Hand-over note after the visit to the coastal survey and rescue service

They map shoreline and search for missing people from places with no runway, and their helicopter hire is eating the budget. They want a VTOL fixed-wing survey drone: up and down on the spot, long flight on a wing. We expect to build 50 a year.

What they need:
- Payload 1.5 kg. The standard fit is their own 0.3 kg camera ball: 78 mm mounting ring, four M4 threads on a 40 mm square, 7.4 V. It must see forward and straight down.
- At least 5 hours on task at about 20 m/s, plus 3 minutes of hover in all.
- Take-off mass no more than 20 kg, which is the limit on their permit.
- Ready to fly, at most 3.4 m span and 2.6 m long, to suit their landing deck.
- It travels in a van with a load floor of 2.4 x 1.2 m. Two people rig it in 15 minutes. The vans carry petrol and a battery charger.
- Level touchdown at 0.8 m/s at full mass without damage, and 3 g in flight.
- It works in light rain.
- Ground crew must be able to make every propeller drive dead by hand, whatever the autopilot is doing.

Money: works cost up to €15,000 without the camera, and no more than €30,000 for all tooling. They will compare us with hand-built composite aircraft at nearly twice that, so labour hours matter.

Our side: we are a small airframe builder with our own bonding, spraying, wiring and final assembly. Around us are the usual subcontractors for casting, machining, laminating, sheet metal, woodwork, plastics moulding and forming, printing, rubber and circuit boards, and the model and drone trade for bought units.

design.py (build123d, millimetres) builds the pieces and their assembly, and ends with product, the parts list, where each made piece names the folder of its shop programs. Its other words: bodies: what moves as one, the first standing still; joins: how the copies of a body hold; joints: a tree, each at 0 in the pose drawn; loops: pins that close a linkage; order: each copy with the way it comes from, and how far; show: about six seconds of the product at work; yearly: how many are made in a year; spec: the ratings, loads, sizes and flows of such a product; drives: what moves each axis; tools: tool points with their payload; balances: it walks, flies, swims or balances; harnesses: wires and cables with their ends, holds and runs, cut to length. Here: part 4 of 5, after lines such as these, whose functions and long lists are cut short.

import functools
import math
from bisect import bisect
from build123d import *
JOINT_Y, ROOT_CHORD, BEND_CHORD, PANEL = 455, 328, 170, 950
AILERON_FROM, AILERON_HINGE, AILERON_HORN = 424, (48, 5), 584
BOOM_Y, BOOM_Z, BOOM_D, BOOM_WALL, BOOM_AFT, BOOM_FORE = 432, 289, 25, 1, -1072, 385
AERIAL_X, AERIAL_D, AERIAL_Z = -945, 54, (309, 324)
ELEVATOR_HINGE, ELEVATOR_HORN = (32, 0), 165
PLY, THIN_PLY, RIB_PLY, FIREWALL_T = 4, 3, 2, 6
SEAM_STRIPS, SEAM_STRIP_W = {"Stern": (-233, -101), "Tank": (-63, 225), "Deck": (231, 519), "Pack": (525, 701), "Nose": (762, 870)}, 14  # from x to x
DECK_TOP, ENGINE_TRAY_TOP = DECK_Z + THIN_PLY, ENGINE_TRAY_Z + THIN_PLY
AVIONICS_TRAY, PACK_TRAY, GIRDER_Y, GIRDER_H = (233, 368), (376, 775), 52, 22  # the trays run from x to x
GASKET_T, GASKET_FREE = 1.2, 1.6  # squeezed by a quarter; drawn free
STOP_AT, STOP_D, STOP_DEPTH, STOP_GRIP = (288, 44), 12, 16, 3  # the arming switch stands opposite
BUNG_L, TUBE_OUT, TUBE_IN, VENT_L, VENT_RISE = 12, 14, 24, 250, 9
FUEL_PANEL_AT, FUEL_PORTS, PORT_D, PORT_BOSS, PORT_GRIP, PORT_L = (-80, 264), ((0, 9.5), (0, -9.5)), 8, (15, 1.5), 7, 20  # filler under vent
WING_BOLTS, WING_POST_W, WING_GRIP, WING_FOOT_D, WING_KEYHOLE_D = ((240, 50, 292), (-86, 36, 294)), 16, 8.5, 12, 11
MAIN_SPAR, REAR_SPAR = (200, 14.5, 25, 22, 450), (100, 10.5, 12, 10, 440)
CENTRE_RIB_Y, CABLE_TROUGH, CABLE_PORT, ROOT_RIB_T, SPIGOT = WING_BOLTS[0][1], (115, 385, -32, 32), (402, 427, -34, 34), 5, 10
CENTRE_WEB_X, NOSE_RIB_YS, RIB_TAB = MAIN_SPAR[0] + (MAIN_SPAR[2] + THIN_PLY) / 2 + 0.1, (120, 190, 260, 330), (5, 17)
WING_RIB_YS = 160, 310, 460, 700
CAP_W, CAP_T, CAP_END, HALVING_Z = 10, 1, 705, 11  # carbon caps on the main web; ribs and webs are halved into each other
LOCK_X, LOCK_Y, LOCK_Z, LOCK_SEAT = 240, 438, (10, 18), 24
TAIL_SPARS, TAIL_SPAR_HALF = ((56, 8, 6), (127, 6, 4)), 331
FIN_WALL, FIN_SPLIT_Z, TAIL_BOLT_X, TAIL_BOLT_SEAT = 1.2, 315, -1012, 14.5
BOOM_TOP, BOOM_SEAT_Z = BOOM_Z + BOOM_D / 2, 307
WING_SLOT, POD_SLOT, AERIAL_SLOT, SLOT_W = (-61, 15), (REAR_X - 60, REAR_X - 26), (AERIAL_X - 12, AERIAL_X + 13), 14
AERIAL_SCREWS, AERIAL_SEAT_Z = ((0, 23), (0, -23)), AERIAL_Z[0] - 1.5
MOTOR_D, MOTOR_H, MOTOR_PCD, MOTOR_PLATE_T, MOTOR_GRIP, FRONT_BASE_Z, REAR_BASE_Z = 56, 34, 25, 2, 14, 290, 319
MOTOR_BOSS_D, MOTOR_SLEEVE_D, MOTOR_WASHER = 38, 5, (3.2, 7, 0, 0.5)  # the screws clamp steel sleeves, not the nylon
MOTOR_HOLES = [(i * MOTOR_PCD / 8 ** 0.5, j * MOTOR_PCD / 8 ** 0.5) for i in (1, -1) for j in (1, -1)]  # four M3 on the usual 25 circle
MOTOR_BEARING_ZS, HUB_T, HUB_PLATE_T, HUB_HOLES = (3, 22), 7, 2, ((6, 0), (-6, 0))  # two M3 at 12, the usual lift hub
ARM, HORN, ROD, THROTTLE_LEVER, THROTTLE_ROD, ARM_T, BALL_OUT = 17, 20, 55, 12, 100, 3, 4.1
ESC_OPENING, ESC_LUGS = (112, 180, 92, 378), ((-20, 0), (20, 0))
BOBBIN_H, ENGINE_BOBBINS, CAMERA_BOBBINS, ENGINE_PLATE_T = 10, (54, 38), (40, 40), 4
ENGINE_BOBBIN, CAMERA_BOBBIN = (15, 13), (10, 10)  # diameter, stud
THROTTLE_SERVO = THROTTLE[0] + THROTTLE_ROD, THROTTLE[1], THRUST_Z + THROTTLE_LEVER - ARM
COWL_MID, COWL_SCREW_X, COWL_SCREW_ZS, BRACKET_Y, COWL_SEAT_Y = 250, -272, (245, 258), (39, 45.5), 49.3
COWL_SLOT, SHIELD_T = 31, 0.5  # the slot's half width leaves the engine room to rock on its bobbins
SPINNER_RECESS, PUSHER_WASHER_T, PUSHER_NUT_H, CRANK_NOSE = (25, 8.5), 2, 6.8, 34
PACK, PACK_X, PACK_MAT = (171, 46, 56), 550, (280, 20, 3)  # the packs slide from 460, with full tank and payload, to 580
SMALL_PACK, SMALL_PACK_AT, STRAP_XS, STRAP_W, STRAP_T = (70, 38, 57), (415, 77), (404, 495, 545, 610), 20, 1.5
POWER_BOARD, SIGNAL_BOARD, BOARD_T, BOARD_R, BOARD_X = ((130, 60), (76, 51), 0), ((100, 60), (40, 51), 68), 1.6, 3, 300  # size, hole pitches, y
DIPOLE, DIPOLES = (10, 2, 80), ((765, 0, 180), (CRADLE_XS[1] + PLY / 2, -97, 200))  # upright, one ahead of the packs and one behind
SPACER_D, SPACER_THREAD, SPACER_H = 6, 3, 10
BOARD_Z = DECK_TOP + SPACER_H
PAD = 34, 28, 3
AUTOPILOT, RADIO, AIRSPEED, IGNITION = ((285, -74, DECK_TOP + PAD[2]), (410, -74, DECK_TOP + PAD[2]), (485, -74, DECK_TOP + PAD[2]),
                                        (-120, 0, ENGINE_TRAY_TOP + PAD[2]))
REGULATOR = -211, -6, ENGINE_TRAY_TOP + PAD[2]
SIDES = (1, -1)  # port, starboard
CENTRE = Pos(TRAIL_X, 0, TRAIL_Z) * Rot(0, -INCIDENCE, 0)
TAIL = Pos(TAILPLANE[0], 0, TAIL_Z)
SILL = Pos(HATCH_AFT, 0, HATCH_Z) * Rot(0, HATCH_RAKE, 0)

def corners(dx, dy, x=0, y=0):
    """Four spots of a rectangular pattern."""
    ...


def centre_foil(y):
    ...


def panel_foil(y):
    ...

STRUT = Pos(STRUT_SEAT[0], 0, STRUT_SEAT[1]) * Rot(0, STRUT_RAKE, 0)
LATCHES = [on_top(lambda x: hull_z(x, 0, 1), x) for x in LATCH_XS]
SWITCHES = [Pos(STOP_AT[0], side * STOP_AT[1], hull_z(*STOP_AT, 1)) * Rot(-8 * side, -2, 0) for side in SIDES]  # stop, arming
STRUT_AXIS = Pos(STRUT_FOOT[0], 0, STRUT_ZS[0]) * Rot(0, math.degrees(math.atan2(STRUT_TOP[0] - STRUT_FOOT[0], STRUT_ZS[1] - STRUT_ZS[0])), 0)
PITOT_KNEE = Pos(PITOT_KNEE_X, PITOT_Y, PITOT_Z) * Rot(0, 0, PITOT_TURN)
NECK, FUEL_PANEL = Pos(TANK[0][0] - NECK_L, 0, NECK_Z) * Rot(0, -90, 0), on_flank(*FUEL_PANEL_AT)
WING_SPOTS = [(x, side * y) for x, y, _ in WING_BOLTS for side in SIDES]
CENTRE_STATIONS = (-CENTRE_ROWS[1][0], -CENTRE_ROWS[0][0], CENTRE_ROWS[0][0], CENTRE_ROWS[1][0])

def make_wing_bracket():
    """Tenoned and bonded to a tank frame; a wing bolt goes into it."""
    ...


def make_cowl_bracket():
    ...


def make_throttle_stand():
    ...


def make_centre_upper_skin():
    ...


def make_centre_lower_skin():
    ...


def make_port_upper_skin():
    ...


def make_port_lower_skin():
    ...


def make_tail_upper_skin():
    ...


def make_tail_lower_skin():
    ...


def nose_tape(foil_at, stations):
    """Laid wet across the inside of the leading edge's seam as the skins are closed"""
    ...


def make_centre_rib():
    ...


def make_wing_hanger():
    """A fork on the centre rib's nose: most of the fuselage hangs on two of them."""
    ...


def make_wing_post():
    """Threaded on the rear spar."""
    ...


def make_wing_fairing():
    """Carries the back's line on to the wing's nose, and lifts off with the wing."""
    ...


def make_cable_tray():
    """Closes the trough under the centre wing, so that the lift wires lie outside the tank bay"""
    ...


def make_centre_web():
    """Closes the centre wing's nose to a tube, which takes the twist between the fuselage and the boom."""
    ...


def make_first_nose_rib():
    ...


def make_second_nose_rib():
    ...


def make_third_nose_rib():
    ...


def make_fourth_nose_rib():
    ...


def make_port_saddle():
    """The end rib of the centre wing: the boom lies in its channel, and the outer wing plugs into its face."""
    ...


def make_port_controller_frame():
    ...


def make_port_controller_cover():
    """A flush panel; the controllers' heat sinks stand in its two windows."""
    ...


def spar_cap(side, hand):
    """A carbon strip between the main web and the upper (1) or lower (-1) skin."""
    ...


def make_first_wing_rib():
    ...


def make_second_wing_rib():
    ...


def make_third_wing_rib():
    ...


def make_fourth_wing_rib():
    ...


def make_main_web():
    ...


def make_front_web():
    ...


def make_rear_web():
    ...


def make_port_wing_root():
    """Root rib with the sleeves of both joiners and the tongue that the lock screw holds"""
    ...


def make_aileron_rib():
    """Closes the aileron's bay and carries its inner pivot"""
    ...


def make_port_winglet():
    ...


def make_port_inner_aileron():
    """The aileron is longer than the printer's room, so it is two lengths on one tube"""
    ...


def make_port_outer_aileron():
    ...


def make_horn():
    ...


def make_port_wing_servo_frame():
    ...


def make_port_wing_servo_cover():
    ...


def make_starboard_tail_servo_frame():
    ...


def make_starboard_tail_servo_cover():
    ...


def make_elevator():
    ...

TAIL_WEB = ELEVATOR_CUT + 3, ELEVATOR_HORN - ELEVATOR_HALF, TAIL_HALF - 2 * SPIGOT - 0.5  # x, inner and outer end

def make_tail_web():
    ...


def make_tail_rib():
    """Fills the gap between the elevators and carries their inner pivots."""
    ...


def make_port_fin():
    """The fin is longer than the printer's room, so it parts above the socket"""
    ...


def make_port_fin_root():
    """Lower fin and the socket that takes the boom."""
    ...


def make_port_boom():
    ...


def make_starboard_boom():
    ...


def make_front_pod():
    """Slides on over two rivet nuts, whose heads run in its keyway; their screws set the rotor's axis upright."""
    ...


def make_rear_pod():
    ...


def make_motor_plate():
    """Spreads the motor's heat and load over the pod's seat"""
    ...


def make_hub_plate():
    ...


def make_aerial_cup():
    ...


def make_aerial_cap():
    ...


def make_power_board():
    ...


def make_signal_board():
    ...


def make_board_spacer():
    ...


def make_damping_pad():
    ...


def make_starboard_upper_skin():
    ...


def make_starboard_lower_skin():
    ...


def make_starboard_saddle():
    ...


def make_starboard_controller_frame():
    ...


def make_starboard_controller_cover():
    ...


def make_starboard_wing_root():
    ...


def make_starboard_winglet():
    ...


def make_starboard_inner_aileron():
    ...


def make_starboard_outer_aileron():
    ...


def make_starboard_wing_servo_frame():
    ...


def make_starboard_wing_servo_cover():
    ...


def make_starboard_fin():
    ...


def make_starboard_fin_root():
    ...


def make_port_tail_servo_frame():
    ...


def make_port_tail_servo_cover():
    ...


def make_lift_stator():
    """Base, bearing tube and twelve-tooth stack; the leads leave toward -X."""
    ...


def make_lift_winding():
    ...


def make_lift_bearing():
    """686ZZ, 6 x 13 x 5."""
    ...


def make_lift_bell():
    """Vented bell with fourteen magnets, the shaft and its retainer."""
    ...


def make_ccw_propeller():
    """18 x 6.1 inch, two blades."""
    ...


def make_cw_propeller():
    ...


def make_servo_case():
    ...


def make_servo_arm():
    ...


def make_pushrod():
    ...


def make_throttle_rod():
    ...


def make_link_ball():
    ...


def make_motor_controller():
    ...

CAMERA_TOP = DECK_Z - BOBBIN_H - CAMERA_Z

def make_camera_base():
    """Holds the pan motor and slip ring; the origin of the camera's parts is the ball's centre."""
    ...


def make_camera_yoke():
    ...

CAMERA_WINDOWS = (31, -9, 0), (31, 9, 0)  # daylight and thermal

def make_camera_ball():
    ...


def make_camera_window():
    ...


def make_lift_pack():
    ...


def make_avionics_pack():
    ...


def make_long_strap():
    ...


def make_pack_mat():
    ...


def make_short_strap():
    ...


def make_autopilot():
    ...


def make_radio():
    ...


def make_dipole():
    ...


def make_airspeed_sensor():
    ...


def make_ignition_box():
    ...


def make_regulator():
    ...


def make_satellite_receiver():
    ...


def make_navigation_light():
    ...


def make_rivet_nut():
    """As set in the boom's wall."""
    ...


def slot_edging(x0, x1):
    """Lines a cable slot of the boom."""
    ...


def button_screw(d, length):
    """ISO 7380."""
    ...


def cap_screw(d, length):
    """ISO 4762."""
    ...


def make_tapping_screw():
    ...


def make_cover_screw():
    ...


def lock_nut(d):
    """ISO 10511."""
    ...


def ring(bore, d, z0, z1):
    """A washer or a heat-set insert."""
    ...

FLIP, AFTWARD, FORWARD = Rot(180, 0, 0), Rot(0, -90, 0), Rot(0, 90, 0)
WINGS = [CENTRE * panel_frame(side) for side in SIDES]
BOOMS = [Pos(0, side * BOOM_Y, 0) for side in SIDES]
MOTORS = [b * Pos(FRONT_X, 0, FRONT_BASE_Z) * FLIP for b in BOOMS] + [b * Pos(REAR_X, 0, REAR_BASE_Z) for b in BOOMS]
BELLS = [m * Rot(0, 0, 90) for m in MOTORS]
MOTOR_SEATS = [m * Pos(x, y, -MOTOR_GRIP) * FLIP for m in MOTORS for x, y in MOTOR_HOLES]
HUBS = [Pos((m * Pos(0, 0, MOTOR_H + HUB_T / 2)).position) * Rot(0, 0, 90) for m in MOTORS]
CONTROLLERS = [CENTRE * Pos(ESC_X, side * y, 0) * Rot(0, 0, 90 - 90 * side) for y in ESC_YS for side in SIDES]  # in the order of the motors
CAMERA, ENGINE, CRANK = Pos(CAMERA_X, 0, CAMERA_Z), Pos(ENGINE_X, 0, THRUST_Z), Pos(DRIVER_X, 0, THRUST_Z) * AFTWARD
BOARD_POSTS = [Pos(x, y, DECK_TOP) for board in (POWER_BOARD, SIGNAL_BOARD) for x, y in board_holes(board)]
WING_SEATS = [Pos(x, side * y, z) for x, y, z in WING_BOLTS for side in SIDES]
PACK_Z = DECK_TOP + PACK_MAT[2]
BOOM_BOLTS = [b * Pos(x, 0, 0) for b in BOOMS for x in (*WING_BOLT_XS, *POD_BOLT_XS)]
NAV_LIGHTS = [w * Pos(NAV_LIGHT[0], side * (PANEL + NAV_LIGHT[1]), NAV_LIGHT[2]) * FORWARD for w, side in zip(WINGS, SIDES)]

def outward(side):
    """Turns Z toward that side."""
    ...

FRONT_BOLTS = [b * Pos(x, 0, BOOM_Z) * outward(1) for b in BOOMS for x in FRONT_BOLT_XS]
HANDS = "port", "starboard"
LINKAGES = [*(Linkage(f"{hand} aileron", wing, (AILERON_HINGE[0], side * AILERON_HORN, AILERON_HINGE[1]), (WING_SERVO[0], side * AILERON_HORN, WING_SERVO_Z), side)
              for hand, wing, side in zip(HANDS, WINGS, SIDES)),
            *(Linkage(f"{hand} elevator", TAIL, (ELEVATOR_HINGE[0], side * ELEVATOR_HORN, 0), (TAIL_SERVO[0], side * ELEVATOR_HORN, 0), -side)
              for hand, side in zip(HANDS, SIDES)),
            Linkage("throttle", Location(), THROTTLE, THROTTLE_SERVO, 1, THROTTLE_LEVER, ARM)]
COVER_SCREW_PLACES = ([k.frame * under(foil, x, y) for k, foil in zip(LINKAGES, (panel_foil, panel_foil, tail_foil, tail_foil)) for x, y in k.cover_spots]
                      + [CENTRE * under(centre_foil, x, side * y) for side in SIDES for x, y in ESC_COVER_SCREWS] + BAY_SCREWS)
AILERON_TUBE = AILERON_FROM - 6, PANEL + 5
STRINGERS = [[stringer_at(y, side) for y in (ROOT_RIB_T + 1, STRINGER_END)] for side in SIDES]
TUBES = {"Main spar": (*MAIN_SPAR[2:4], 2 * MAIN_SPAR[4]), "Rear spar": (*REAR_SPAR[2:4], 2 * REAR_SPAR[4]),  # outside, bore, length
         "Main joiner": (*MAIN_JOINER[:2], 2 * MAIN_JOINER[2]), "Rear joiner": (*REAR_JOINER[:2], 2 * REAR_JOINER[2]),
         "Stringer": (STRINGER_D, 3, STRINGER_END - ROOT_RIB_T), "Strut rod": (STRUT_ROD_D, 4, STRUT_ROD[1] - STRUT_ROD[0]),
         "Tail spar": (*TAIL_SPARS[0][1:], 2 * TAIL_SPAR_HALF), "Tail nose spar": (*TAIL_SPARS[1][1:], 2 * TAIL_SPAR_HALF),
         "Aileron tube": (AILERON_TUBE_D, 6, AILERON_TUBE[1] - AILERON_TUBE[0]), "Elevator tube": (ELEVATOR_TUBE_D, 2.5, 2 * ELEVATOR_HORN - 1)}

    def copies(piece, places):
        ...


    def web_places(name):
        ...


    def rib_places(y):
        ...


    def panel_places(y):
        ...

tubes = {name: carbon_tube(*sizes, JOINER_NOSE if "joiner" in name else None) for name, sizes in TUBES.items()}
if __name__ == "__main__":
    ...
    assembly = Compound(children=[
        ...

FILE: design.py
        *copies(make_cowl_bracket(), [Pos(0, 0, sum(COWL_SCREW_ZS) / 2) * Rot(90 - 90 * side, 0, 0) for side in SIDES]),  # Cowl bracket
        *copies(ring(3, 4, -4, 0), [Pos(COWL_SCREW_X, side * BRACKET_Y[1], z) * outward(side) for side in SIDES for z in COWL_SCREW_ZS]),  # Cowl insert
        *copies(button_screw(3, 8), [Pos(COWL_SCREW_X, side * COWL_SEAT_Y, z) * outward(side) for side in SIDES for z in COWL_SCREW_ZS]),  # Cowl screw
        Pos(*THROTTLE_SERVO) * make_throttle_stand(),  # Throttle stand-1
        LINKAGES[4].rod * make_throttle_rod(),  # Throttle rod-1
        Pos(*IGNITION) * make_ignition_box(),  # Ignition box-1
        Pos(*REGULATOR) * make_regulator(),  # Regulator-1

        CENTRE * make_centre_upper_skin(),  # Centre upper skin-1
        CENTRE * make_centre_lower_skin(),  # Centre lower skin-1
        *copies(make_centre_rib(), rib_places(CENTRE_RIB_Y)),  # Centre rib
        *copies(make_wing_hanger(), [Pos(0, y, 0) for _, y in WING_SPOTS[:2]]),  # Wing hanger
        *copies(make_wing_post(), [Pos(0, y, 0) for _, y in WING_SPOTS[2:]]),  # Wing post
        *copies(make_wing_bracket(), WING_SEATS),  # Wing bracket
        *copies(ring(5, 6, -7, 0), WING_SEATS),  # Wing insert
        *copies(ring(5.3, 10, 0, 1), [seat * Pos(0, 0, WING_GRIP) for seat in WING_SEATS]),  # Wing washer
        *copies(cap_screw(5, 16), [seat * Pos(0, 0, WING_GRIP + 1) for seat in WING_SEATS]),  # Wing bolt
        Location() * make_wing_fairing(),  # Wing fairing-1
        Location() * make_cable_tray(),  # Cable tray-1
        CENTRE * nose_tape(centre_foil, (CENTRE_STATIONS[0] + SPIGOT, *CENTRE_STATIONS[1:3], CENTRE_STATIONS[3] - SPIGOT)),  # Centre nose tape-1
        *copies(make_centre_web(), [CENTRE * Pos(CENTRE_WEB_X, 0, 0) * Rot(0, 0, 90 - 90 * side) for side in SIDES]),  # Centre web
        *copies(make_first_nose_rib(), rib_places(NOSE_RIB_YS[0])),  # First nose rib
        *copies(make_second_nose_rib(), rib_places(NOSE_RIB_YS[1])),  # Second nose rib
        *copies(make_third_nose_rib(), rib_places(NOSE_RIB_YS[2])),  # Third nose rib
        *copies(make_fourth_nose_rib(), rib_places(NOSE_RIB_YS[3])),  # Fourth nose rib
        CENTRE * Pos(MAIN_SPAR[0], 0, MAIN_SPAR[1]) * tubes["Main spar"],  # Main spar-1
        CENTRE * Pos(REAR_SPAR[0], 0, REAR_SPAR[1]) * tubes["Rear spar"],  # Rear spar-1
        CENTRE * make_port_saddle(),  # Port saddle-1
        CENTRE * make_starboard_saddle(),  # Starboard saddle-1
        CENTRE * make_port_controller_frame(),  # Port controller frame-1
        CENTRE * make_starboard_controller_frame(),  # Starboard controller frame-1
        CENTRE * make_port_controller_cover(),  # Port controller cover-1
        CENTRE * make_starboard_controller_cover(),  # Starboard controller cover-1
        *copies(make_motor_controller(), CONTROLLERS),  # Motor controller

        WINGS[0] * make_port_upper_skin(),  # Port upper skin-1
        WINGS[1] * make_starboard_upper_skin(),  # Starboard upper skin-1
        WINGS[0] * make_port_lower_skin(),  # Port lower skin-1
        WINGS[1] * make_starboard_lower_skin(),  # Starboard lower skin-1
        WINGS[0] * make_port_wing_root(),  # Port wing root-1
        WINGS[1] * make_starboard_wing_root(),  # Starboard wing root-1
        *copies(make_main_web(), web_places("main")),  # Main web
        *copies(make_front_web(), web_places("front")),  # Front web
        *copies(make_rear_web(), web_places("rear")),  # Rear web
        *copies(make_first_wing_rib(), panel_places(WING_RIB_YS[0])),  # First wing rib
        *copies(make_second_wing_rib(), panel_places(WING_RIB_YS[1])),  # Second wing rib
        *copies(make_third_wing_rib(), panel_places(WING_RIB_YS[2])),  # Third wing rib
        *copies(make_fourth_wing_rib(), panel_places(WING_RIB_YS[3])),  # Fourth wing rib
        WINGS[0] * spar_cap(1, 1),  # Port upper cap-1
        WINGS[1] * spar_cap(1, -1),  # Starboard upper cap-1
        WINGS[0] * spar_cap(-1, 1),  # Port lower cap-1
        WINGS[1] * spar_cap(-1, -1),  # Starboard lower cap-1
        *copies(tubes["Stringer"], [w * Location(Plane((a + b) / 2, z_dir=b - a)) * Rot(90, 0, 0) for w, (a, b) in zip(WINGS, STRINGERS)]),  # Stringer
        WINGS[0] * nose_tape(panel_foil, (ROOT_RIB_T + 1, PANEL - SPIGOT - 1)),  # Port nose tape-1
        WINGS[1] * nose_tape(panel_foil, (-ROOT_RIB_T - 1, SPIGOT + 1 - PANEL)),  # Starboard nose tape-1
        *copies(tubes["Main joiner"], [CENTRE * Pos(MAIN_SPAR[0], side * JOINT_Y, MAIN_SPAR[1]) for side in SIDES]),  # Main joiner
        *copies(tubes["Rear joiner"], [CENTRE * Pos(REAR_SPAR[0], side * JOINT_Y, REAR_SPAR[1]) for side in SIDES]),  # Rear joiner
        *copies(button_screw(4, 12), [CENTRE * Pos(LOCK_X, side * LOCK_Y, LOCK_SEAT) for side in SIDES]),  # Wing lock screw
        WINGS[0] * Pos(0, PANEL, 0) * make_port_winglet(),  # Port winglet-1
        WINGS[1] * Pos(0, -PANEL, 0) * make_starboard_winglet(),  # Starboard winglet-1
        *copies(make_navigation_light(), NAV_LIGHTS),  # Navigation light
        *copies(make_aileron_rib(), panel_places(AILERON_FROM - 3)),  # Aileron rib
        WINGS[0] * make_port_inner_aileron(),  # Port inner aileron-1
        WINGS[1] * make_starboard_inner_aileron(),  # Starboard inner aileron-1
        WINGS[0] * make_port_outer_aileron(),  # Port outer aileron-1
        WINGS[1] * make_starboard_outer_aileron(),  # Starboard outer aileron-1
        *copies(tubes["Aileron tube"], [w * Pos(AILERON_HINGE[0], side * sum(AILERON_TUBE) / 2, AILERON_HINGE[1]) for w, side in zip(WINGS, SIDES)]),  # Aileron tube
        WINGS[0] * make_port_wing_servo_frame(),  # Port wing servo frame-1
        WINGS[1] * make_starboard_wing_servo_frame(),  # Starboard wing servo frame-1
        WINGS[0] * make_port_wing_servo_cover(),  # Port wing servo cover-1
        WINGS[1] * make_starboard_wing_servo_cover(),  # Starboard wing servo cover-1

        TAIL * make_tail_upper_skin(),  # Tail upper skin-1
        TAIL * make_tail_lower_skin(),  # Tail lower skin-1
        TAIL * make_tail_rib(),  # Tail rib-1
        *copies(make_tail_web(), [TAIL * Pos(TAIL_WEB[0], 0, 0) * Rot(0, 0, 90 - 90 * side) for side in SIDES]),  # Tail web
        TAIL * Pos(TAIL_SPARS[0][0], 0, 0) * tubes["Tail spar"],  # Tail spar-1
        TAIL * Pos(TAIL_SPARS[1][0], 0, 0) * tubes["Tail nose spar"],  # Tail nose spar-1
        *copies(make_elevator(), [TAIL * Pos(0, side * ELEVATOR_HORN, 0) for side in SIDES]),  # Elevator
        *copies(tubes["Elevator tube"], [k.pivot for k in LINKAGES[2:4]]),  # Elevator tube
        TAIL * make_port_tail_servo_frame(),  # Port tail servo frame-1
        TAIL * make_starboard_tail_servo_frame(),  # Starboard tail servo frame-1
        TAIL * make_port_tail_servo_cover(),  # Port tail servo cover-1
        TAIL * make_starboard_tail_servo_cover(),  # Starboard tail servo cover-1
        TAIL * make_port_fin(),  # Port fin-1
        TAIL * make_starboard_fin(),  # Starboard fin-1
        TAIL * make_port_fin_root(),  # Port fin root-1
        TAIL * make_starboard_fin_root(),  # Starboard fin root-1
        *copies(button_screw(3, 35), [Pos(TAIL_BOLT_X, side * (BOOM_Y + TAIL_BOLT_SEAT), BOOM_Z) * outward(side) for side in SIDES]),  # Tail bolt
        *copies(lock_nut(3), [Pos(TAIL_BOLT_X, side * (BOOM_Y - TAIL_BOLT_SEAT), BOOM_Z) * outward(-side) for side in SIDES]),  # Tail nut

        *copies(make_servo_case(), [k.case for k in LINKAGES]),  # Servo case
        *copies(make_servo_arm(), [k.arm for k in LINKAGES]),  # Servo arm
        *copies(make_horn(), [k.pivot for k in LINKAGES[:4]]),  # Horn
        *copies(make_pushrod(), [k.rod for k in LINKAGES[:4]]),  # Pushrod
        *copies(make_link_ball(), [ball for k in LINKAGES for ball in k.balls]),  # Link ball
        *copies(cap_screw(2, 8), [ball * Pos(0, 0, 2) for k in LINKAGES for ball in k.balls]),  # Link screw
        *copies(make_tapping_screw(), [*(s for k in LINKAGES for s in k.screws), *(c * Pos(x, y, 0) * FLIP for c in CONTROLLERS for x, y in ESC_LUGS),
                                       *(BOOMS[0] * Pos(AERIAL_X + x, y, AERIAL_SEAT_Z) * FLIP for x, y in AERIAL_SCREWS)]),  # Tapping screw
        *copies(make_cover_screw(), COVER_SCREW_PLACES),  # Cover screw

        BOOMS[0] * Pos(0, 0, BOOM_Z) * make_port_boom(),  # Port boom-1
        BOOMS[1] * Pos(0, 0, BOOM_Z) * make_starboard_boom(),  # Starboard boom-1
        *copies(slot_edging(*WING_SLOT), [b * Pos(0, 0, BOOM_Z) for b in BOOMS]),  # Wing slot grommet
        *copies(slot_edging(*POD_SLOT), [b * Pos(0, 0, BOOM_Z) for b in BOOMS]),  # Pod slot grommet
        *copies(make_rivet_nut(), [*(b * Pos(0, 0, BOOM_TOP) for b in BOOM_BOLTS), *(b * Pos(0, 0, BOOM_D / 2) for b in FRONT_BOLTS)]),  # Rivet nut

        *copies(button_screw(4, 12), [*(b * Pos(0, 0, BOOM_SEAT_Z) for b in BOOM_BOLTS), *(b * Pos(0, 0, BOOM_SEAT_Z - BOOM_Z) for b in FRONT_BOLTS)]),  # Boom screw
        *copies(make_front_pod(), BOOMS),  # Front pod
        *copies(make_rear_pod(), BOOMS),  # Rear pod
        *copies(make_motor_plate(), [m * Pos(0, 0, -MOTOR_PLATE_T) for m in MOTORS]),  # Motor plate
        *copies(ring(3.2, MOTOR_SLEEVE_D, MOTOR_PLATE_T - MOTOR_GRIP, 0), MOTOR_SEATS),  # Motor sleeve
        *copies(ring(*MOTOR_WASHER), MOTOR_SEATS),  # Motor washer
        *copies(button_screw(3, 20), [seat * Pos(0, 0, MOTOR_WASHER[3]) for seat in MOTOR_SEATS]),  # Motor screw
        *copies(make_lift_stator(), MOTORS),  # Lift stator
        *copies(make_lift_winding(), MOTORS),  # Lift winding
        *copies(make_lift_bearing(), [m * Pos(0, 0, z) for m in MOTORS for z in MOTOR_BEARING_ZS]),  # Lift bearing
        *copies(make_lift_bell(), BELLS),  # Lift bell
        *copies(make_cw_propeller(), HUBS[::3]),  # CW propeller
        *copies(make_ccw_propeller(), HUBS[1:3]),  # CCW propeller
        *copies(make_hub_plate(), [b * Pos(0, 0, MOTOR_H + HUB_T) for b in BELLS]),  # Hub plate
        *copies(button_screw(3, 14), [b * Pos(x, y, MOTOR_H + HUB_T + HUB_PLATE_T) for b in BELLS for x, y in HUB_HOLES]),  # Hub screw
        BOOMS[0] * Pos(AERIAL_X, 0, 0) * make_aerial_cup(),  # Aerial cup-1
        BOOMS[0] * Pos(AERIAL_X, 0, 0) * make_aerial_cap(),  # Aerial cap-1
        BOOMS[0] * Pos(AERIAL_X, 0, AERIAL_Z[0]) * make_satellite_receiver(),  # Satellite receiver-1

        CAMERA * make_camera_base(),  # Camera base-1
        CAMERA * make_camera_yoke(),  # Camera yoke-1
        CAMERA * make_camera_ball(),  # Camera ball-1
        *copies(make_camera_window(), [CAMERA * Pos(*spot) for spot in CAMERA_WINDOWS]),  # Camera window
        Pos(BOARD_X, POWER_BOARD[2], BOARD_Z) * make_power_board(),  # Power board-1
        Pos(BOARD_X, SIGNAL_BOARD[2], BOARD_Z) * make_signal_board(),  # Signal board-1
        *copies(make_board_spacer(), BOARD_POSTS),  # Board spacer
        *copies(button_screw(3, 6), [p * Pos(0, 0, SPACER_H + BOARD_T) for p in BOARD_POSTS]),  # Board screw
        *copies(button_screw(3, 8), [p * Pos(0, 0, -THIN_PLY) * FLIP for p in BOARD_POSTS]),  # Spacer screw
        *copies(make_damping_pad(), [Pos(*at) * Pos(0, 0, -PAD[2]) * Rot(0, 0, 90 * (at == REGULATOR)) for at in (AUTOPILOT, RADIO, AIRSPEED, IGNITION, REGULATOR)]),  # Damping pad
        Pos(*AUTOPILOT) * make_autopilot(),  # Autopilot-1
        Pos(*RADIO) * make_radio(),  # Radio-1
        Pos(*AIRSPEED) * make_airspeed_sensor(),  # Airspeed sensor-1
        *copies(make_dipole(), [Pos(*at) for at in DIPOLES]),  # Dipole
        *copies(make_pack_mat(), [Pos(PACK_TRAY[0] + PACK_MAT[0] / 2 + 2, y, DECK_TOP) for y in (35, 0, -35)]),  # Pack mat
        *copies(make_lift_pack(), [Pos(PACK_X, side * PACK[1] / 2, PACK_Z) for side in SIDES]),  # Lift pack
        Pos(*SMALL_PACK_AT, DECK_TOP) * make_avionics_pack(),  # Avionics pack-1
        *copies(make_long_strap(), [Pos(x, 0, DECK_TOP) for x in STRAP_XS[1::2]]),  # Long strap
        Pos(*SMALL_PACK_AT, DECK_TOP) * make_short_strap(),  # Short strap-1
    ])


# ---- Parts list
def spot(place, *xyz):
    """A point of that place, in the product's frame."""
    return [round(v, 3) for v in (place * Pos(*(xyz or (0, 0, 0)))).position]


def aim(place, *xyz):
    """A direction of that place, in the product's frame."""
    return [round(v, 5) for v in (place * Pos(*xyz)).position - place.position]


def some(name, *numbers):
    return [f"{name}-{n}" for n in numbers]


def batch(name, size, k=0):
    """The k-th set of so many copies."""
    return some(name, *range(k * size + 1, (k + 1) * size + 1))


def handed(*names):
    return [f"{hand.title()} {name}" for name in names for hand in HANDS]


def made(material, finish, *names, **more):
    return {name: {"folder": name.lower().replace(" ", "_"), "material": material, "finish": finish, **more} for name in names}


def bought(name, material, finish, grams, **more):
    return {"bought": name, "material": material, "finish": finish, "grams": grams, **more}


def thread(d, a, b, male=False):
    return {"male": male, "d": d, "pitch": {2: 0.4, 3: 0.5, 4: 0.7, 8: 1.25, 12: 0.75}[d], "from": list(a), "to": list(b)}


def fine_thread(z0, z1, male=False):
    return {**thread(PORT_D, (0, 0, z0), (0, 0, z1), male), "pitch": 0.75}


def link_thread(length):
    return [thread(2, (0, ARM_T / 2, -length), (0, -ARM_T / 2, -length))]


ORANGE, BLACK, CARBON, LIGHT_GREY = "#e2702c paint", "black paint", "#2b2c2e plastic", "#cbc6bf paint"
LIFT_MOTOR = "brushless outrunner motor 56 x 34, 12N14P, 300 rpm/V, 29.6 V 1800 W, two 686ZZ bearings"
PETROL_ENGINE = "four-stroke petrol engine 20 cc, 1.2 kW at 9500 rpm, with diaphragm carburettor, silencer and 50 W alternator"
SERVO = "digital wing servo 30 x 34 x 10, steel gears 300:1, 7.4 V, 1.0 N m, with socket"
GIMBAL = "two-axis camera gimbal 72 mm, daylight and thermal, brushless motors, slip ring, 7.4 V 8 W"
LINK_SET = "M2.5 pushrod with two ball links"
STOPPER = "expanding tank stopper 25 mm for petrol, with three brass tubes"
NOSE_RIBS, WING_RIBS = ([f"{place} {kind} rib" for place in ("First", "Second", "Third", "Fourth")] for kind in ("nose", "wing"))
STRIPS = [f"{name} seam strip" for name in SEAM_STRIPS]
STRIP_COPIES = [copy for strip in STRIPS for copy in batch(strip, 2)]
PIECES = {
    **made("ASA", ORANGE, "Belly", "Back", "Hatch", "Centre upper skin", "Centre lower skin", "Tail upper skin", "Tail lower skin", *handed("upper skin", "lower skin")),
    **made("PA12", ORANGE, "Strut", "Strut root", "Wing fairing", "Camera collar", "Fuel panel", "Pitot fairing", "Elevator", "Tail rib", "Front pod", "Rear pod", "Aerial cup", "Aerial cap",
           "Bay frame", "Bay cover", *handed("saddle", "controller cover", "winglet", "inner aileron", "outer aileron", "wing servo cover", "tail servo cover", "fin", "fin root")),
    **made("PA12", "dark grey plastic", "Aft sill", "Fore sill", "Arch hardpoint", "Strut hardpoint", "Cowl bracket", "Throttle stand", "Aileron rib", "Wing hanger", "Tray cleat",
           "Tray clip", "Wing post", "Wing bracket", "Cable tray", *STRIPS, *handed("controller frame", "wing root", "wing servo frame", "tail servo frame")),
    **made("PA12", ORANGE, "Cowl", inside=BLACK),
    **made("HDPE", "white plastic", "Tank"),
    **made("rubber CR", "#e2702c plastic", "Strut buffer"),
    **made("plywood", "plywood", "Firewall", "Aft tank frame", "Fore tank frame", "Arch floor", "Pack floor", "Nose frame", "Avionics tray", "Pack tray", "Engine tray",
           "Centre rib", "Main web", "Front web", "Rear web", "Tail web", "Aft floor", "Deck girder", "Aft cradle", "Fore cradle", "Aft hatch bow", "Fore hatch bow",
           "Centre web", *NOSE_RIBS, *WING_RIBS),
    **made("aluminium 7075-T6", "#4c4d50 paint", *handed("boom")),
    **made("aluminium 7075-T6", ORANGE, "Arch"),
    **made("aluminium 6061-T6", "black anodised aluminium", "Engine plate", "Engine bearer", "Motor plate", "Hub plate", "Horn"),
    **made("aluminium 6061-T6", "aluminium", "Spinner nut", "Board spacer"),
    **made("stainless steel 304", "stainless steel", "Pitot tube"),
    **made("foam", "black foam", "Damping pad", "Tank pad"),
    **made("FR4", "green plastic", "Power board", "Signal board"),
    **{name: bought(f"carbon fibre tube {d:g} x {bore:g}, {length:g} long", "carbon fibre", CARBON, round(1.55e-3 * math.pi / 4 * (d * d - bore * bore) * length))
       for name, (d, bore, length) in TUBES.items()},
    **{name: bought(f"pultruded carbon strip {CAP_W} x {CAP_T}, {CAP_END - ROOT_RIB_T} long", "carbon fibre", CARBON, 11) for name in handed("upper cap", "lower cap")},
    **{name: bought("glass tape 30 wide, 80 g/m2, wetted with epoxy", "glass fibre", "#d9dcc8 plastic", 5) for name in ("Centre nose tape", *handed("nose tape"))},
    "Lift stator": bought(LIFT_MOTOR, "aluminium", BLACK, 90, threads=[thread(3, (x, y, 0), (x, y, 7)) for x, y in MOTOR_HOLES]),
    "Lift winding": bought(LIFT_MOTOR, "copper", "copper", 58),
    "Lift bearing": bought(LIFT_MOTOR, "steel", "steel", 3),
    "Lift bell": bought(LIFT_MOTOR, "steel", BLACK, 92, threads=[thread(3, (x, y, MOTOR_H), (x, y, 28)) for x, y in HUB_HOLES]),
    "CW propeller": bought("carbon propeller 18 x 6.1 CW", "carbon fibre", "#55565a plastic", 34),
    "CCW propeller": bought("carbon propeller 18 x 6.1 CCW", "carbon fibre", "#55565a plastic", 34),
    "Pusher propeller": bought("three-blade pusher propeller 15 x 8", "carbon fibre", "#55565a plastic", 62),
    "Motor controller": bought("brushless motor controller 80 A, 8S, with heat sink and active brake", "aluminium", BLACK, 68),
    "Engine": bought(PETROL_ENGINE, "aluminium", "#2a2927 paint", 650),
    "Crankshaft": bought(PETROL_ENGINE, "steel", "steel", 180, threads=[thread(8, (0, 0, 8), (0, 0, CRANK_NOSE), True)]),
    "Throttle barrel": bought(PETROL_ENGINE, "steel", "steel", 8, threads=link_thread(THROTTLE_LEVER)),
    "Ignition box": bought("capacitor-discharge ignition unit 7.4 V 3 W", "aluminium", "aluminium", 95),
    "Regulator": bought("rectifier and charge regulator for two lithium cells, 8.2 V 4.5 A", "aluminium", "black anodised aluminium", 30),
    "Pusher washer": bought("washer ISO 7093, 8.4 x 24 x 2", "steel", "zinc steel", 6),
    "Servo case": bought(SERVO, "aluminium", "#8c1c24 paint", 27),
    "Servo arm": bought(SERVO, "aluminium", BLACK, 2, threads=link_thread(ARM)),
    "Pushrod": bought(LINK_SET, "stainless steel", "stainless steel", 2),
    "Throttle rod": bought(LINK_SET, "stainless steel", "stainless steel", 4),
    "Link ball": bought(LINK_SET, "brass", "brass", 0.4),
    "Camera base": bought(GIMBAL, "aluminium", BLACK, 95, threads=[thread(4, (x, y, CAMERA_TOP), (x, y, CAMERA_TOP - 12)) for x, y in corners(*CAMERA_BOBBINS)]),
    "Camera yoke": bought(GIMBAL, "aluminium", LIGHT_GREY, 70),
    "Camera ball": bought(GIMBAL, "aluminium", LIGHT_GREY, 130),
    "Camera window": bought(GIMBAL, "glass", "#39424a plastic", 1),
    "Autopilot": bought("autopilot with three inertial units, two barometers and two supply inputs, 5 V 3 W", "aluminium", "dark grey paint", 75),
    "Radio": bought("telemetry and video radio, 900 MHz, two aerial sockets, 5 V 4 W", "aluminium", "dark grey paint", 45),
    "Dipole": bought("sealed printed dipole aerial, 900 MHz, 80 x 10", "FR4", "black plastic", 2),
    "Airspeed sensor": bought("differential pressure sensor, I2C, 5 V", "ABS", "black plastic", 6),
    "Satellite receiver": bought("satellite receiver with compass, CAN, 5 V", "FR4", "green plastic", 22),
    "Lift pack": bought("lithium-polymer battery 8S 29.6 V 4.5 Ah 45C, with balance lead and thermistor", "lithium cell", "#27406e plastic", 930),
    "Avionics pack": bought("lithium-ion battery 2S3P 7.4 V 10.5 Ah, with protection board and thermistor", "lithium cell", "#27406e plastic", 305),
    "Long strap": bought("hook-and-loop strap 20 x 400", "fabric", "black fabric", 8),
    "Pack mat": bought("self-adhesive hook-and-loop tape 20 x 280", "fabric", "black fabric", 3),
    "Short strap": bought("hook-and-loop strap 20 x 260", "fabric", "black fabric", 5),
    **{f"{name} switch": bought(f"latching push switch 12 mm, two poles, normally {rest}, 36 V 2 A", "aluminium", finish, 6, threads=[thread(STOP_D, (0, 0, 0), (0, 0, -8), True)])
       for name, rest, finish in (("Stop", "closed", "red paint"), ("Arming", "open", BLACK))},
    "Hatch gasket": bought(f"self-adhesive closed-cell foam tape 6 x {GASKET_FREE}, 1300 long", "foam", "black foam", 2),
    "Screw retainer": bought("retaining washer for a captive M4 screw, 4 x 8 x 1", "PA6", "white plastic", 0.1),
    "Cowl shield": bought(f"self-adhesive aluminium heat shield {SHIELD_T} thick, 140 x 110", "aluminium", "aluminium", 7),
    "Arch cushion": bought("rubber washer 5.3 x 15 x 3, 80 Shore A", "rubber CR", "black rubber", 0.6),
    "Arch washer": bought("washer ISO 7093, 5.3 x 15 x 1.2", "steel", "zinc steel", 1.5),
    "Motor sleeve": bought("spacer sleeve 3.2 x 5 x 12", "stainless steel", "stainless steel", 1.1),
    "Panel nut": bought("panel nut M12 x 0.75, 14 across flats", "brass", "brass", 1, threads=[thread(STOP_D, (0, 0, 0), (0, 0, 2))]),
    "Panel washer": bought("rubber washer 12 x 15 x 1.5", "rubber EPDM", "black rubber", 0.1),
    "Strobe": bought("LED strobe 22 mm, 7.4 V 1 W", "PC", "white plastic", 6),
    "Navigation light": bought("LED navigation light 6 mm, 7.4 V 0.5 W", "PC", "clear", 1),
    "Tank bung": bought(STOPPER, "rubber FKM", "black rubber", 10),
    "Bung clamp": bought(STOPPER, "aluminium", "aluminium", 5),
    "Bung tube": bought(STOPPER, "brass", "brass", 2.6),
    "Vent tube": bought(STOPPER, "brass", "brass", 10.5),
    "Fuel pickup": bought("felt clunk filter on 100 of limp petrol hose", "rubber FKM", "black rubber", 13),
    "Fuel fitting": bought("flanged bulkhead vent M8 x 0.75 for 3 mm hose", "aluminium", "black anodised aluminium", 2, threads=[fine_thread(0, PORT_L - 10, True)]),
    "Filler valve": bought("self-closing bulkhead fuelling valve M8 x 0.75 for 3 mm hose", "brass", "chrome", 6, threads=[fine_thread(0, PORT_L - 10, True)]),
    "Fitting nut": bought("panel nut M8 x 0.75, 11 across flats", "brass", "brass", 1, threads=[fine_thread(0, 2.5)]),
    "Hose clip": bought("one-ear hose clip 5 to 6.5", "stainless steel", "stainless steel", 0.5),
    **{f"{end} cradle edging": bought(f"rubber edging strip 8 x 1.5, {length} long", "rubber NBR", "black rubber", 3) for end, length in (("Aft", 165), ("Fore", 225))},
    **{f"{name} bobbin": bought(f"rubber bobbin mount {d} x {BOBBIN_H}, {shore} Shore A, M4 x {stud} stud and M4 socket", "rubber NBR", "black rubber", grams,
                                threads=[thread(4, (0, 0, 0), (0, 0, 5.5)), thread(4, (0, 0, BOBBIN_H), (0, 0, BOBBIN_H + stud), True)])
       for name, (d, stud), shore, grams in (("Engine", ENGINE_BOBBIN, 70, 7), ("Camera", CAMERA_BOBBIN, 45, 4))},
    **{f"{name} slot grommet": bought(f"grommet strip for 1 mm sheet, {2 * (x1 - x0) + 20} long", "rubber EPDM", "black rubber", 0.3)
       for name, (x0, x1) in (("Wing", WING_SLOT), ("Pod", POD_SLOT))},
    "Rivet nut": bought("rivet nut M4, small head", "stainless steel", "stainless steel", 1, threads=[thread(4, (0, 0, 0), (0, 0, -6.5))]),
    "Arch screw": {"bought": "ISO7380 M5x30", "finish": "stainless steel"},
    "Cowl screw": {"bought": "ISO7380 M3x8 with locking patch", "finish": "stainless steel"},
    **{name: {"bought": f"{size} with locking patch"} for size, names in {  # the engine shakes everything
        "ISO7380 M3x6": ["Board screw"], "ISO7380 M3x8": ["Spacer screw"], "ISO7380 M3x14": ["Hub screw"], "ISO7380 M3x20": ["Motor screw"],
        "ISO7380 M4x8": ["Tray screw", "Bobbin screw"], "ISO7380 M4x12": ["Strut screw", "Boom screw", "Wing lock screw"], "ISO4762 M5x16": ["Wing bolt"],
        "ISO4762 M2x8": ["Link screw"], "ISO4762 M4x12": ["Engine screw"]}.items() for name in names},
    **{name: {"bought": size} for size, names in {
        "ISO7380 M3x35": ["Tail bolt"], "TAPPING 2.2x6.5": ["Tapping screw"], "ISO4032 M8": ["Pusher nut"], "ISO4762 M4x10": ["Hatch screw"],
        "WOOD 2x6": ["Cover screw"],
        "ISO10511 M3": ["Tail nut"], "ISO10511 M4": ["Bobbin nut"], "ISO7040 M5": ["Arch nut"],
        "ISO7089 M3": ["Motor washer"], "ISO7089 M4": ["Bobbin washer", "Hatch washer"], "ISO7089 M5": ["Wing washer"],
        "INSERT M3x4": ["Cowl insert"], "INSERT M4x6": ["Insert"], "INSERT M5x7": ["Wing insert"]}.items() for name in names},
}


# ---- Joins
def joined(how, one, *others):
    return [[one if one[-1].isdigit() else f"{one}-1", other if other[-1].isdigit() else f"{other}-1", how] for other in others]


BARBED = "Bung tube-1", "Bung tube-2", "Vent tube-1", "Filler valve-1", "Fuel fitting-1", "Engine-1"
JOINS = [
    *(j for shell in ("Belly", "Back") for j in joined("glue", shell, "Firewall", "Aft tank frame", "Fore tank frame", "Pack floor", "Nose frame", *STRIP_COPIES)),
    *joined("glue", "Belly", "Back", "Aft cradle", "Fore cradle", "Aft floor", "Arch floor", "Arch hardpoint", "Strut hardpoint", "Strobe", "Camera collar"),
    *joined("glue", "Back", "Aft sill", "Fore sill", "Pitot fairing", "Fuel panel"),
    *joined("glue", "Hatch", "Aft hatch bow", "Fore hatch bow", *batch("Screw retainer", 2)),
    *joined("glue", "Hatch gasket", "Aft sill", "Fore sill"),
    *([f"{end} cradle-1", f"{end} cradle edging-1", "glue"] for end in ("Aft", "Fore")),
    *joined("rests", "Tank", "Aft cradle edging", "Fore cradle edging"),  # the pads under the centre wing press it into the cradles
    *joined("press", "Tank", "Tank bung"),
    *([f"Bung tube-{n}", f"Fuel pickup-{n}", "press"] for n in (1, 2)),
    *([f"Hose clip-{n}", copy, "crimp"] for n, copy in enumerate(BARBED, 1)),
    *joined("glue", "Fore tank frame", *batch("Wing bracket", 2), *batch("Tray clip", 2), "Tank pad-3"),
    *joined("glue", "Aft tank frame", *batch("Wing bracket", 2, 1)),
    *joined("glue", "Cable tray", "Centre lower skin", *batch("Tank pad", 2)),
    *joined("glue", "Bay frame", "Back", "Aft tank frame"),
    *joined("glue", "Firewall", "Engine tray", "Strut hardpoint", *batch("Cowl bracket", 2)),
    *joined("glue", "Engine tray", "Aft tank frame", "Throttle stand", *some("Damping pad", 4, 5)),
    *joined("glue", "Avionics tray", "Damping pad-1"),  # the pads hold by peelable transfer tape on both faces
    *(j for n in (1, 2) for j in joined("glue", f"Deck girder-{n}", "Arch floor", "Pack floor", "Pack tray", f"Tray cleat-{n}")),
    *joined("glue", "Pack tray", "Pack floor", "Nose frame", "Dipole-1", *some("Damping pad", 2, 3), *batch("Pack mat", 3)),
    *joined("glue", "Fore cradle", "Dipole-2"),
    *joined("glue", "Arch hardpoint", "Arch floor", "Aft floor"),
    *joined("glue", "Strut buffer", "Strut root", "Strut"),
    *joined("glue", "Strut", "Strut rod"),
    *joined("glue", "Pitot fairing", "Pitot tube"),
    *joined("glue", "Cowl", "Cowl shield"),
    *([f"Damping pad-{k + 1}", f"{unit}-1", "glue"] for k, unit in enumerate(("Autopilot", "Radio", "Airspeed sensor", "Ignition box", "Regulator"))),
    *(j for band in batch("Long strap", 2) for j in joined("tie", band, "Pack tray", *batch("Lift pack", 2))),  # all straps close by hook and loop
    *joined("tie", "Short strap", "Pack tray", "Avionics pack"),
    *joined("glue", "Centre lower skin", "Centre upper skin", *batch("Centre rib", 2), *handed("saddle", "controller frame")),
    *(j for piece in ("Centre upper skin", "Centre lower skin") for j in joined("glue", piece, "Centre nose tape", *batch("Wing hanger", 2), *batch("Wing post", 2))),
    *joined("glue", "Rear spar", *batch("Wing post", 2)),
    *joined("glue", "Centre upper skin", "Wing fairing"),
    *(j for piece in ("Centre upper skin", "Main spar", "Rear spar") for j in joined("glue", piece, *batch("Centre rib", 2), *handed("saddle"))),
    *joined("glue", "Tail lower skin", "Tail upper skin", *batch("Tail web", 2), *handed("tail servo frame")),
    *joined("glue", "Tail upper skin", *batch("Tail web", 2)),
    *(j for piece in ("Tail upper skin", "Tail lower skin", "Tail spar", "Tail nose spar") for j in joined("glue", piece, "Tail rib", *handed("fin"))),
    *joined("glue", "Aerial cup", "Port boom", "Satellite receiver"),  # the receiver holds by transfer tape
    *([f"Wing bracket-{n}", f"Wing insert-{n}", "press"] for n in range(1, 5)),  # all inserts are knurled and melted in, not pressed cold
    *([f"Tray cleat-{n}", f"Insert-{n + 7}", "press"] for n in (1, 2)),
    *joined("press", "Strut hardpoint", *batch("Insert", 3)),
    *joined("press", "Aft sill", "Insert-4"),
    *joined("press", "Fore sill", "Insert-5"),
]
for k, hand in enumerate(h.title() for h in HANDS):
    inside = [f"{hand} wing root", f"{hand} winglet", f"{hand} nose tape", *(f"{name}-{k + 1}" for name in ("Main web", "Front web", "Rear web", "Aileron rib", *WING_RIBS))]
    JOINS += [*joined("glue", f"{hand} lower skin", f"{hand} upper skin", f"{hand} wing servo frame", *inside), *joined("glue", f"{hand} upper skin", *inside),
              *joined("glue", f"{hand} wing root", *(f"{name}-{k + 1}" for name in ("Main web", "Front web", "Main joiner", "Rear joiner"))),
              *joined("glue", f"Main web-{k + 1}", f"{hand} upper cap", f"{hand} lower cap", *(f"{rib}-{k + 1}" for rib in WING_RIBS)),
              *joined("glue", f"{hand} upper skin", f"{hand} upper cap", f"Stringer-{k + 1}"), *joined("glue", f"{hand} lower skin", f"{hand} lower cap"),
              *joined("glue", f"Front pod-{k + 1}", *batch("Motor sleeve", 4, k)), *joined("glue", f"Rear pod-{k + 1}", *batch("Motor sleeve", 4, k + 2)),
              *joined("glue", f"Aileron tube-{k + 1}", f"{hand} inner aileron", f"{hand} outer aileron"),
              *joined("glue", f"{hand} inner aileron", f"{hand} outer aileron", f"Horn-{k + 1}"),
              *joined("glue", f"Elevator-{k + 1}", f"Elevator tube-{k + 1}", f"Horn-{k + 3}"),
              *joined("glue", f"{hand} winglet", f"Navigation light-{k + 1}"), *joined("glue", f"{hand} fin", f"{hand} fin root"),
              *joined("glue", f"{hand} boom", *(f"{name}-{k + 1}" for name in ("Wing slot grommet", "Pod slot grommet"))),
              *joined("crimp", f"{hand} boom", *batch("Rivet nut", 4, k), *batch("Rivet nut", 2, k + 4)),
              *(j for piece in ("Centre upper skin", "Centre lower skin", f"Centre web-{k + 1}") for j in joined("glue", piece, *(f"{rib}-{k + 1}" for rib in NOSE_RIBS))),
              *joined("glue", f"Centre web-{k + 1}", "Centre upper skin", "Centre lower skin", f"Centre rib-{k + 1}", f"{hand} saddle"),
              *joined("glue", f"Wing hanger-{k + 1}", f"Centre rib-{k + 1}"), *joined("glue", f"{hand} controller frame", "Main spar", "Rear spar"),
              *joined("press", f"{hand} wing root", f"Insert-{k + 6}"), *joined("press", f"Cowl bracket-{k + 1}", *batch("Cowl insert", 2, k))]


# ---- Axes and drives
def hinge(name, on, place, axis, limits=None):
    return {"name": name, "type": "hinge", "on": on, "moves": name, "at": spot(place), "axis": aim(place, *axis), **({"range": limits} if limits else {})}


def drive(joint, fixed, moving, rated, peak, speed):
    return {"joint": joint, "by": [fixed, moving], "rated": rated, "peak": peak, "speed": speed}


ROTORS = [f"{end} {hand} rotor" for end in ("front", "rear") for hand in HANDS]
ROTOR_BLADES = "CW propeller-1", "CCW propeller-1", "CCW propeller-2", "CW propeller-2"
MOVED = [*([f"{hand.title()} inner aileron-1", f"{hand.title()} outer aileron-1", f"Aileron tube-{n}", f"Horn-{n}"] for n, hand in enumerate(HANDS, 1)),
         *([f"Elevator-{n}", f"Elevator tube-{n}", f"Horn-{n + 2}"] for n in (1, 2)), ["Throttle barrel-1"]]
RODS = [*batch("Pushrod", 4), "Throttle rod-1"]
BODIES = {"airframe": ["Belly-1"], "pusher": ["Crankshaft-1", "Pusher propeller-1", "Pusher washer-1", "Pusher nut-1", "Spinner nut-1"],
          "camera pan": ["Camera yoke-1"], "camera tilt": ["Camera ball-1", *batch("Camera window", 2)]}
JOINTS = [hinge("pusher", "airframe", CRANK, (0, 0, 1)), hinge("camera pan", "airframe", CAMERA, (0, 0, 1)), hinge("camera tilt", "camera pan", CAMERA, (0, -1, 0), [-90, 10])]
DRIVES = [drive("pusher", "Engine-1", "Crankshaft-1", 1.2, 1.4, 57000), drive("camera pan", "Camera base-1", "Camera yoke-1", 0.05, 0.08, 120),
          drive("camera tilt", "Camera yoke-1", "Camera ball-1", 0.03, 0.05, 120)]
LOOPS = []
for k, name in enumerate(ROTORS):
    BODIES[name] = [f"Lift bell-{k + 1}", ROTOR_BLADES[k], f"Hub plate-{k + 1}", *batch("Hub screw", 2, k)]
    JOINTS.append(hinge(name, "airframe", HUBS[k], (0, 0, 1)))
    DRIVES.append(drive(name, f"Lift stator-{k + 1}", f"Lift bell-{k + 1}", 1.28, 1.75, 47400))  # 47 N at 6400 rpm on a front rotor at 18 kg, 72 N at 7900
for k, link in enumerate(LINKAGES):
    name, gain, travel = (link.name, THROTTLE_LEVER / ARM, 37.5) if k == 4 else (link.name, HORN / ARM, 20)
    BODIES[name] = [*MOVED[k], f"Link ball-{2 * k + 1}", f"Link screw-{2 * k + 1}"]
    BODIES[f"{name} rod"] = [RODS[k]]
    BODIES[f"{name} servo"] = [f"Servo arm-{k + 1}", f"Link ball-{2 * k + 2}", f"Link screw-{2 * k + 2}"]
    JOINTS += [hinge(name, "airframe", link.pivot, (0, 1, 0), [-travel, travel]), hinge(f"{name} rod", name, link.balls[0], (0, 0, 1)),  # ball links that work in one plane
               hinge(f"{name} servo", "airframe", link.servo, (0, 1, 0))]
    LOOPS.append({"between": [f"{name} rod", f"{name} servo"], "at": spot(link.balls[1]), "axis": aim(link.frame, 0, 1, 0)})
    DRIVES.append(drive(name, f"Servo case-{k + 1}", f"Servo arm-{k + 1}", round(0.6 * gain, 2), round(gain, 2), round(460 / gain)))


# ---- Order of assembly
UP, DOWN, FORE, AFT, PORT = [0, 0, 1], [0, 0, -1], [1, 0, 0], [-1, 0, 0], [0, 1, 0]


def put(names, way=None, travel=60, **more):
    names = [n if n[-1].isdigit() or n[0] == "@" else f"{n}-1" for n in ([names] if isinstance(names, str) else names)]
    return {"put": names, **({"from": list(way), "travel": travel} if way else {}), **more}


def group(name, *steps):
    return {"group": name, "steps": list(steps)}


def motor_steps(k):
    out = aim(MOTORS[k], 0, 0, 1)
    return [put(f"Motor plate-{k + 1}", out), put([f"Lift stator-{k + 1}", f"Lift winding-{k + 1}", f"Lift bell-{k + 1}", *batch("Lift bearing", 2, k)], out),
            *(put(batch(f"Motor {name}", 4, k), aim(MOTORS[k], 0, 0, -1)) for name in ("sleeve", "washer", "screw"))]


def servo_steps(k, cover):
    link = LINKAGES[k]
    below, beside = aim(link.frame, 0, 0, -1), aim(link.balls[0], 0, 0, 1)
    return [put([f"Servo case-{k + 1}", f"Servo arm-{k + 1}"], below, 40), put(batch("Tapping screw", 2, k), below, 30), put(cover, below, 40),
            put(batch("Cover screw", 2, k), below, 30), put([RODS[k], *batch("Link ball", 2, k)], path=[aim(link.balls[0], 0, 0, 5), aim(link.frame, 0, 0, -40)]),
            put(batch("Link screw", 2, k), beside, 20)]


def wing_steps(k):
    hand, n, up, out = HANDS[k].title(), k + 1, aim(WINGS[k], 0, 0, 1), aim(WINGS[k], 0, SIDES[k], 0)
    return [group(f"{hand} root", put(f"{hand} wing root"), put(f"Insert-{n + 5}", UP, 30), put([f"Main joiner-{n}", f"Rear joiner-{n}"], [0, -SIDES[k], 0], 170)),
            group(f"{hand} aileron", put(f"Aileron tube-{n}"), put(f"{hand} inner aileron", out, 560), put(f"{hand} outer aileron", out, 400),
                  put(f"Horn-{n}", aim(WINGS[k], 0, 0, -1), 30)),
            group(f"{hand} wing", put(f"{hand} lower skin"), put([f"{hand} lower cap", f"{hand} nose tape"], up),
                  put([f"Main web-{n}", f"Front web-{n}", f"Rear web-{n}", f"{hand} wing servo frame"], up), put([f"{rib}-{n}" for rib in ("Aileron rib", *WING_RIBS)], up),
                  put(f"@{hand} root", up), put([f"{hand} upper cap", f"Stringer-{n}"], up), put(f"{hand} upper skin", up), put(f"@{hand} aileron", out, 560),
                  put(f"{hand} winglet", out), put(f"Navigation light-{n}", aim(WINGS[k], 1, 0, 0)), *servo_steps(k, f"{hand} wing servo cover"))]


def boom_steps(k):
    hand, n = HANDS[k].title(), k + 1
    aerial = [] if k else [put("Aerial cup", UP), put("Satellite receiver", UP), put("Aerial cap", UP),
                           put(batch("Tapping screw", 2, 9), DOWN, 30)]
    return [group(f"{hand} front pod", put(f"Front pod-{n}"), *motor_steps(k)), group(f"{hand} rear pod", put(f"Rear pod-{n}"), *motor_steps(k + 2)),
            group(f"{hand} boom", put(f"{hand} boom"), put([*batch("Rivet nut", 4, k), f"Wing slot grommet-{n}", f"Pod slot grommet-{n}"], UP, 30),
                  put(batch("Rivet nut", 2, k + 4), PORT, 30), put(f"@{hand} front pod", FORE, 100), put(batch("Boom screw", 2, k + 4), PORT),
                  put(f"@{hand} rear pod", UP), put(batch("Boom screw", 2, 2 * k + 1), UP)),
            put(f"@{hand} boom", DOWN, 120), put(batch("Boom screw", 2, 2 * k), UP), *aerial]


ORDER = [
    put("Belly"), put(["Arch hardpoint", "Strut hardpoint", "Strobe"], UP, 120),
    put("Camera collar", DOWN), put(batch("Insert", 3), aim(STRUT, 0, 0, -1), 30),
    group("firewall", put("Firewall"), put([*batch("Engine bobbin", 4), *batch("Cowl bracket", 2)], AFT), put(batch("Bobbin washer", 4), FORE, 30), put(batch("Bobbin nut", 4), FORE, 30),
          *(put(batch("Cowl insert", 2, k), [0, side, 0], 30) for k, side in enumerate(SIDES)), put("Engine tray", FORE)),
    group("fore bulkhead", put("Fore tank frame"), put([*batch("Wing bracket", 2), *batch("Tray clip", 2)], FORE), put(batch("Wing insert", 2), UP, 30), put("Tank pad-3", AFT)),
    group("aft bulkhead", put("Aft tank frame"), put(batch("Wing bracket", 2, 1), FORE), put(batch("Wing insert", 2, 1), UP, 30)),
    put("@firewall", UP, 120), put("@aft bulkhead", UP, 160), put("@fore bulkhead", UP, 160),
    put(["Aft cradle", "Fore cradle", "Aft floor", "Arch floor", "Pack floor", "Nose frame"], UP, 160),
    put([*STRIP_COPIES, *batch("Deck girder", 2), "Aft cradle edging", "Fore cradle edging"], UP, 140), put([*batch("Tray cleat", 2), "Pack tray"], UP, 100),
    put([*some("Insert", 8, 9), *batch("Dipole", 2), *batch("Pack mat", 3), *some("Damping pad", 2, 3)], UP, 120), put(["Radio", "Airspeed sensor"], UP, 100),
    put("Arch", DOWN), put(batch("Arch screw", 2), DOWN, 40), *(put(batch(f"Arch {name}", 2), UP, 140) for name in ("cushion", "washer", "nut")),
    group("strut", put("Strut"), *(put(f"Strut {name}", aim(STRUT_AXIS, 0, 0, 1), 100) for name in ("rod", "buffer", "root"))),
    put("@strut", aim(STRUT, 0, 0, -1)), put(batch("Strut screw", 3), aim(STRUT, 0, 0, -1), 20),
    put(["Throttle stand", *some("Damping pad", 4, 5)], UP, 100), put(["Servo case-5", "Servo arm-5"], UP, 80), put(batch("Tapping screw", 2, 4), UP), put(["Ignition box", "Regulator"], UP, 100),
    group("engine", put("Engine plate"), put(batch("Engine bearer", 2), AFT), put(batch("Engine screw", 4), FORE, 30),
          put(["Engine", "Crankshaft", "Throttle barrel"], UP, 80), put(batch("Engine screw", 4, 1), UP, 130), put("Hose clip-6", FORE)),
    put("@engine", AFT, 80), put(batch("Bobbin screw", 4), AFT, 20),
    put(["Throttle rod", *batch("Link ball", 2, 4)], path=[[60, 0, 0], [0, 0, 80]]), put(batch("Link screw", 2, 4), [0, 1, 0], 20),
    group("avionics", put("Avionics tray"), put([*batch("Board spacer", 8), "Damping pad-1"], UP, 30), put(batch("Spacer screw", 8), DOWN, 30),
          put(["Power board", "Signal board", "Autopilot"], UP), put(batch("Board screw", 8), UP)),
    group("back", put("Back"), put("Aft sill", DOWN, 110), put("Fore sill", DOWN, 110), put("Hatch gasket", aim(SILL, 0, 0, 1), 80),
          *(put(f"Insert-{k + 4}", aim(latch, 0, 0, 1), 30) for k, latch in enumerate(LATCHES)),
          put("Fuel panel", aim(FUEL_PANEL, 0, 0, -1), 30), put(["Filler valve", "Fuel fitting"], aim(FUEL_PANEL, 0, 0, 1), 40), put(batch("Fitting nut", 2), aim(FUEL_PANEL, 0, 0, -1), 30),
          put(some("Hose clip", 4, 5), aim(FUEL_PANEL, 0, 0, -1), 30), put("Pitot tube", aim(PITOT_KNEE, 1, 0, 0), 80), put("Pitot fairing", FORE, 170),
          *(step for n, (name, place) in enumerate(zip(("Stop", "Arming"), SWITCHES), 1) for step in (
              put(f"{name} switch", aim(place, 0, 0, 1)), put(f"Panel washer-{n}", aim(place, 0, 0, -1), 110), put(f"Panel nut-{n}", aim(place, 0, 0, -1), 110)))),
    put("@back", UP, 160), put("@avionics", path=[[6, 0, 0], [0, 0, 24], [125, 0, 0], [0, 0, 170]]), put(batch("Tray screw", 2), UP, 130),
    group("camera", put(["Camera base", "Camera yoke", "Camera ball", *batch("Camera window", 2)]), put(batch("Camera bobbin", 4), UP, 30)),
    put("@camera", DOWN, 80), put(batch("Bobbin screw", 4, 1), UP, 130),
    group("tank", put("Tank"), put(["Tank bung", "Bung clamp", "Vent tube", *batch("Bung tube", 2)], path=[[-30, 0, 0], [0, 0, -VENT_RISE], [-VENT_L, 0, 0]]),
          put(batch("Fuel pickup", 2), in_place="threaded"), put(batch("Hose clip", 3), AFT, 30)),
    put("@tank", UP, 170), put("Bay frame", UP),
    group("centre spars", put("Centre rib-1"), put(["Main spar", "Rear spar"], [0, -1, 0], 420), put("Wing post-1", [0, -1, 0], 500), put("Wing post-2", [0, -1, 0], 440),
          put("Centre rib-2", [0, -1, 0], 420), put(batch("Wing hanger", 2), FORE), *(put(name, [0, side, 0], 80) for name, side in zip(handed("saddle"), SIDES))),
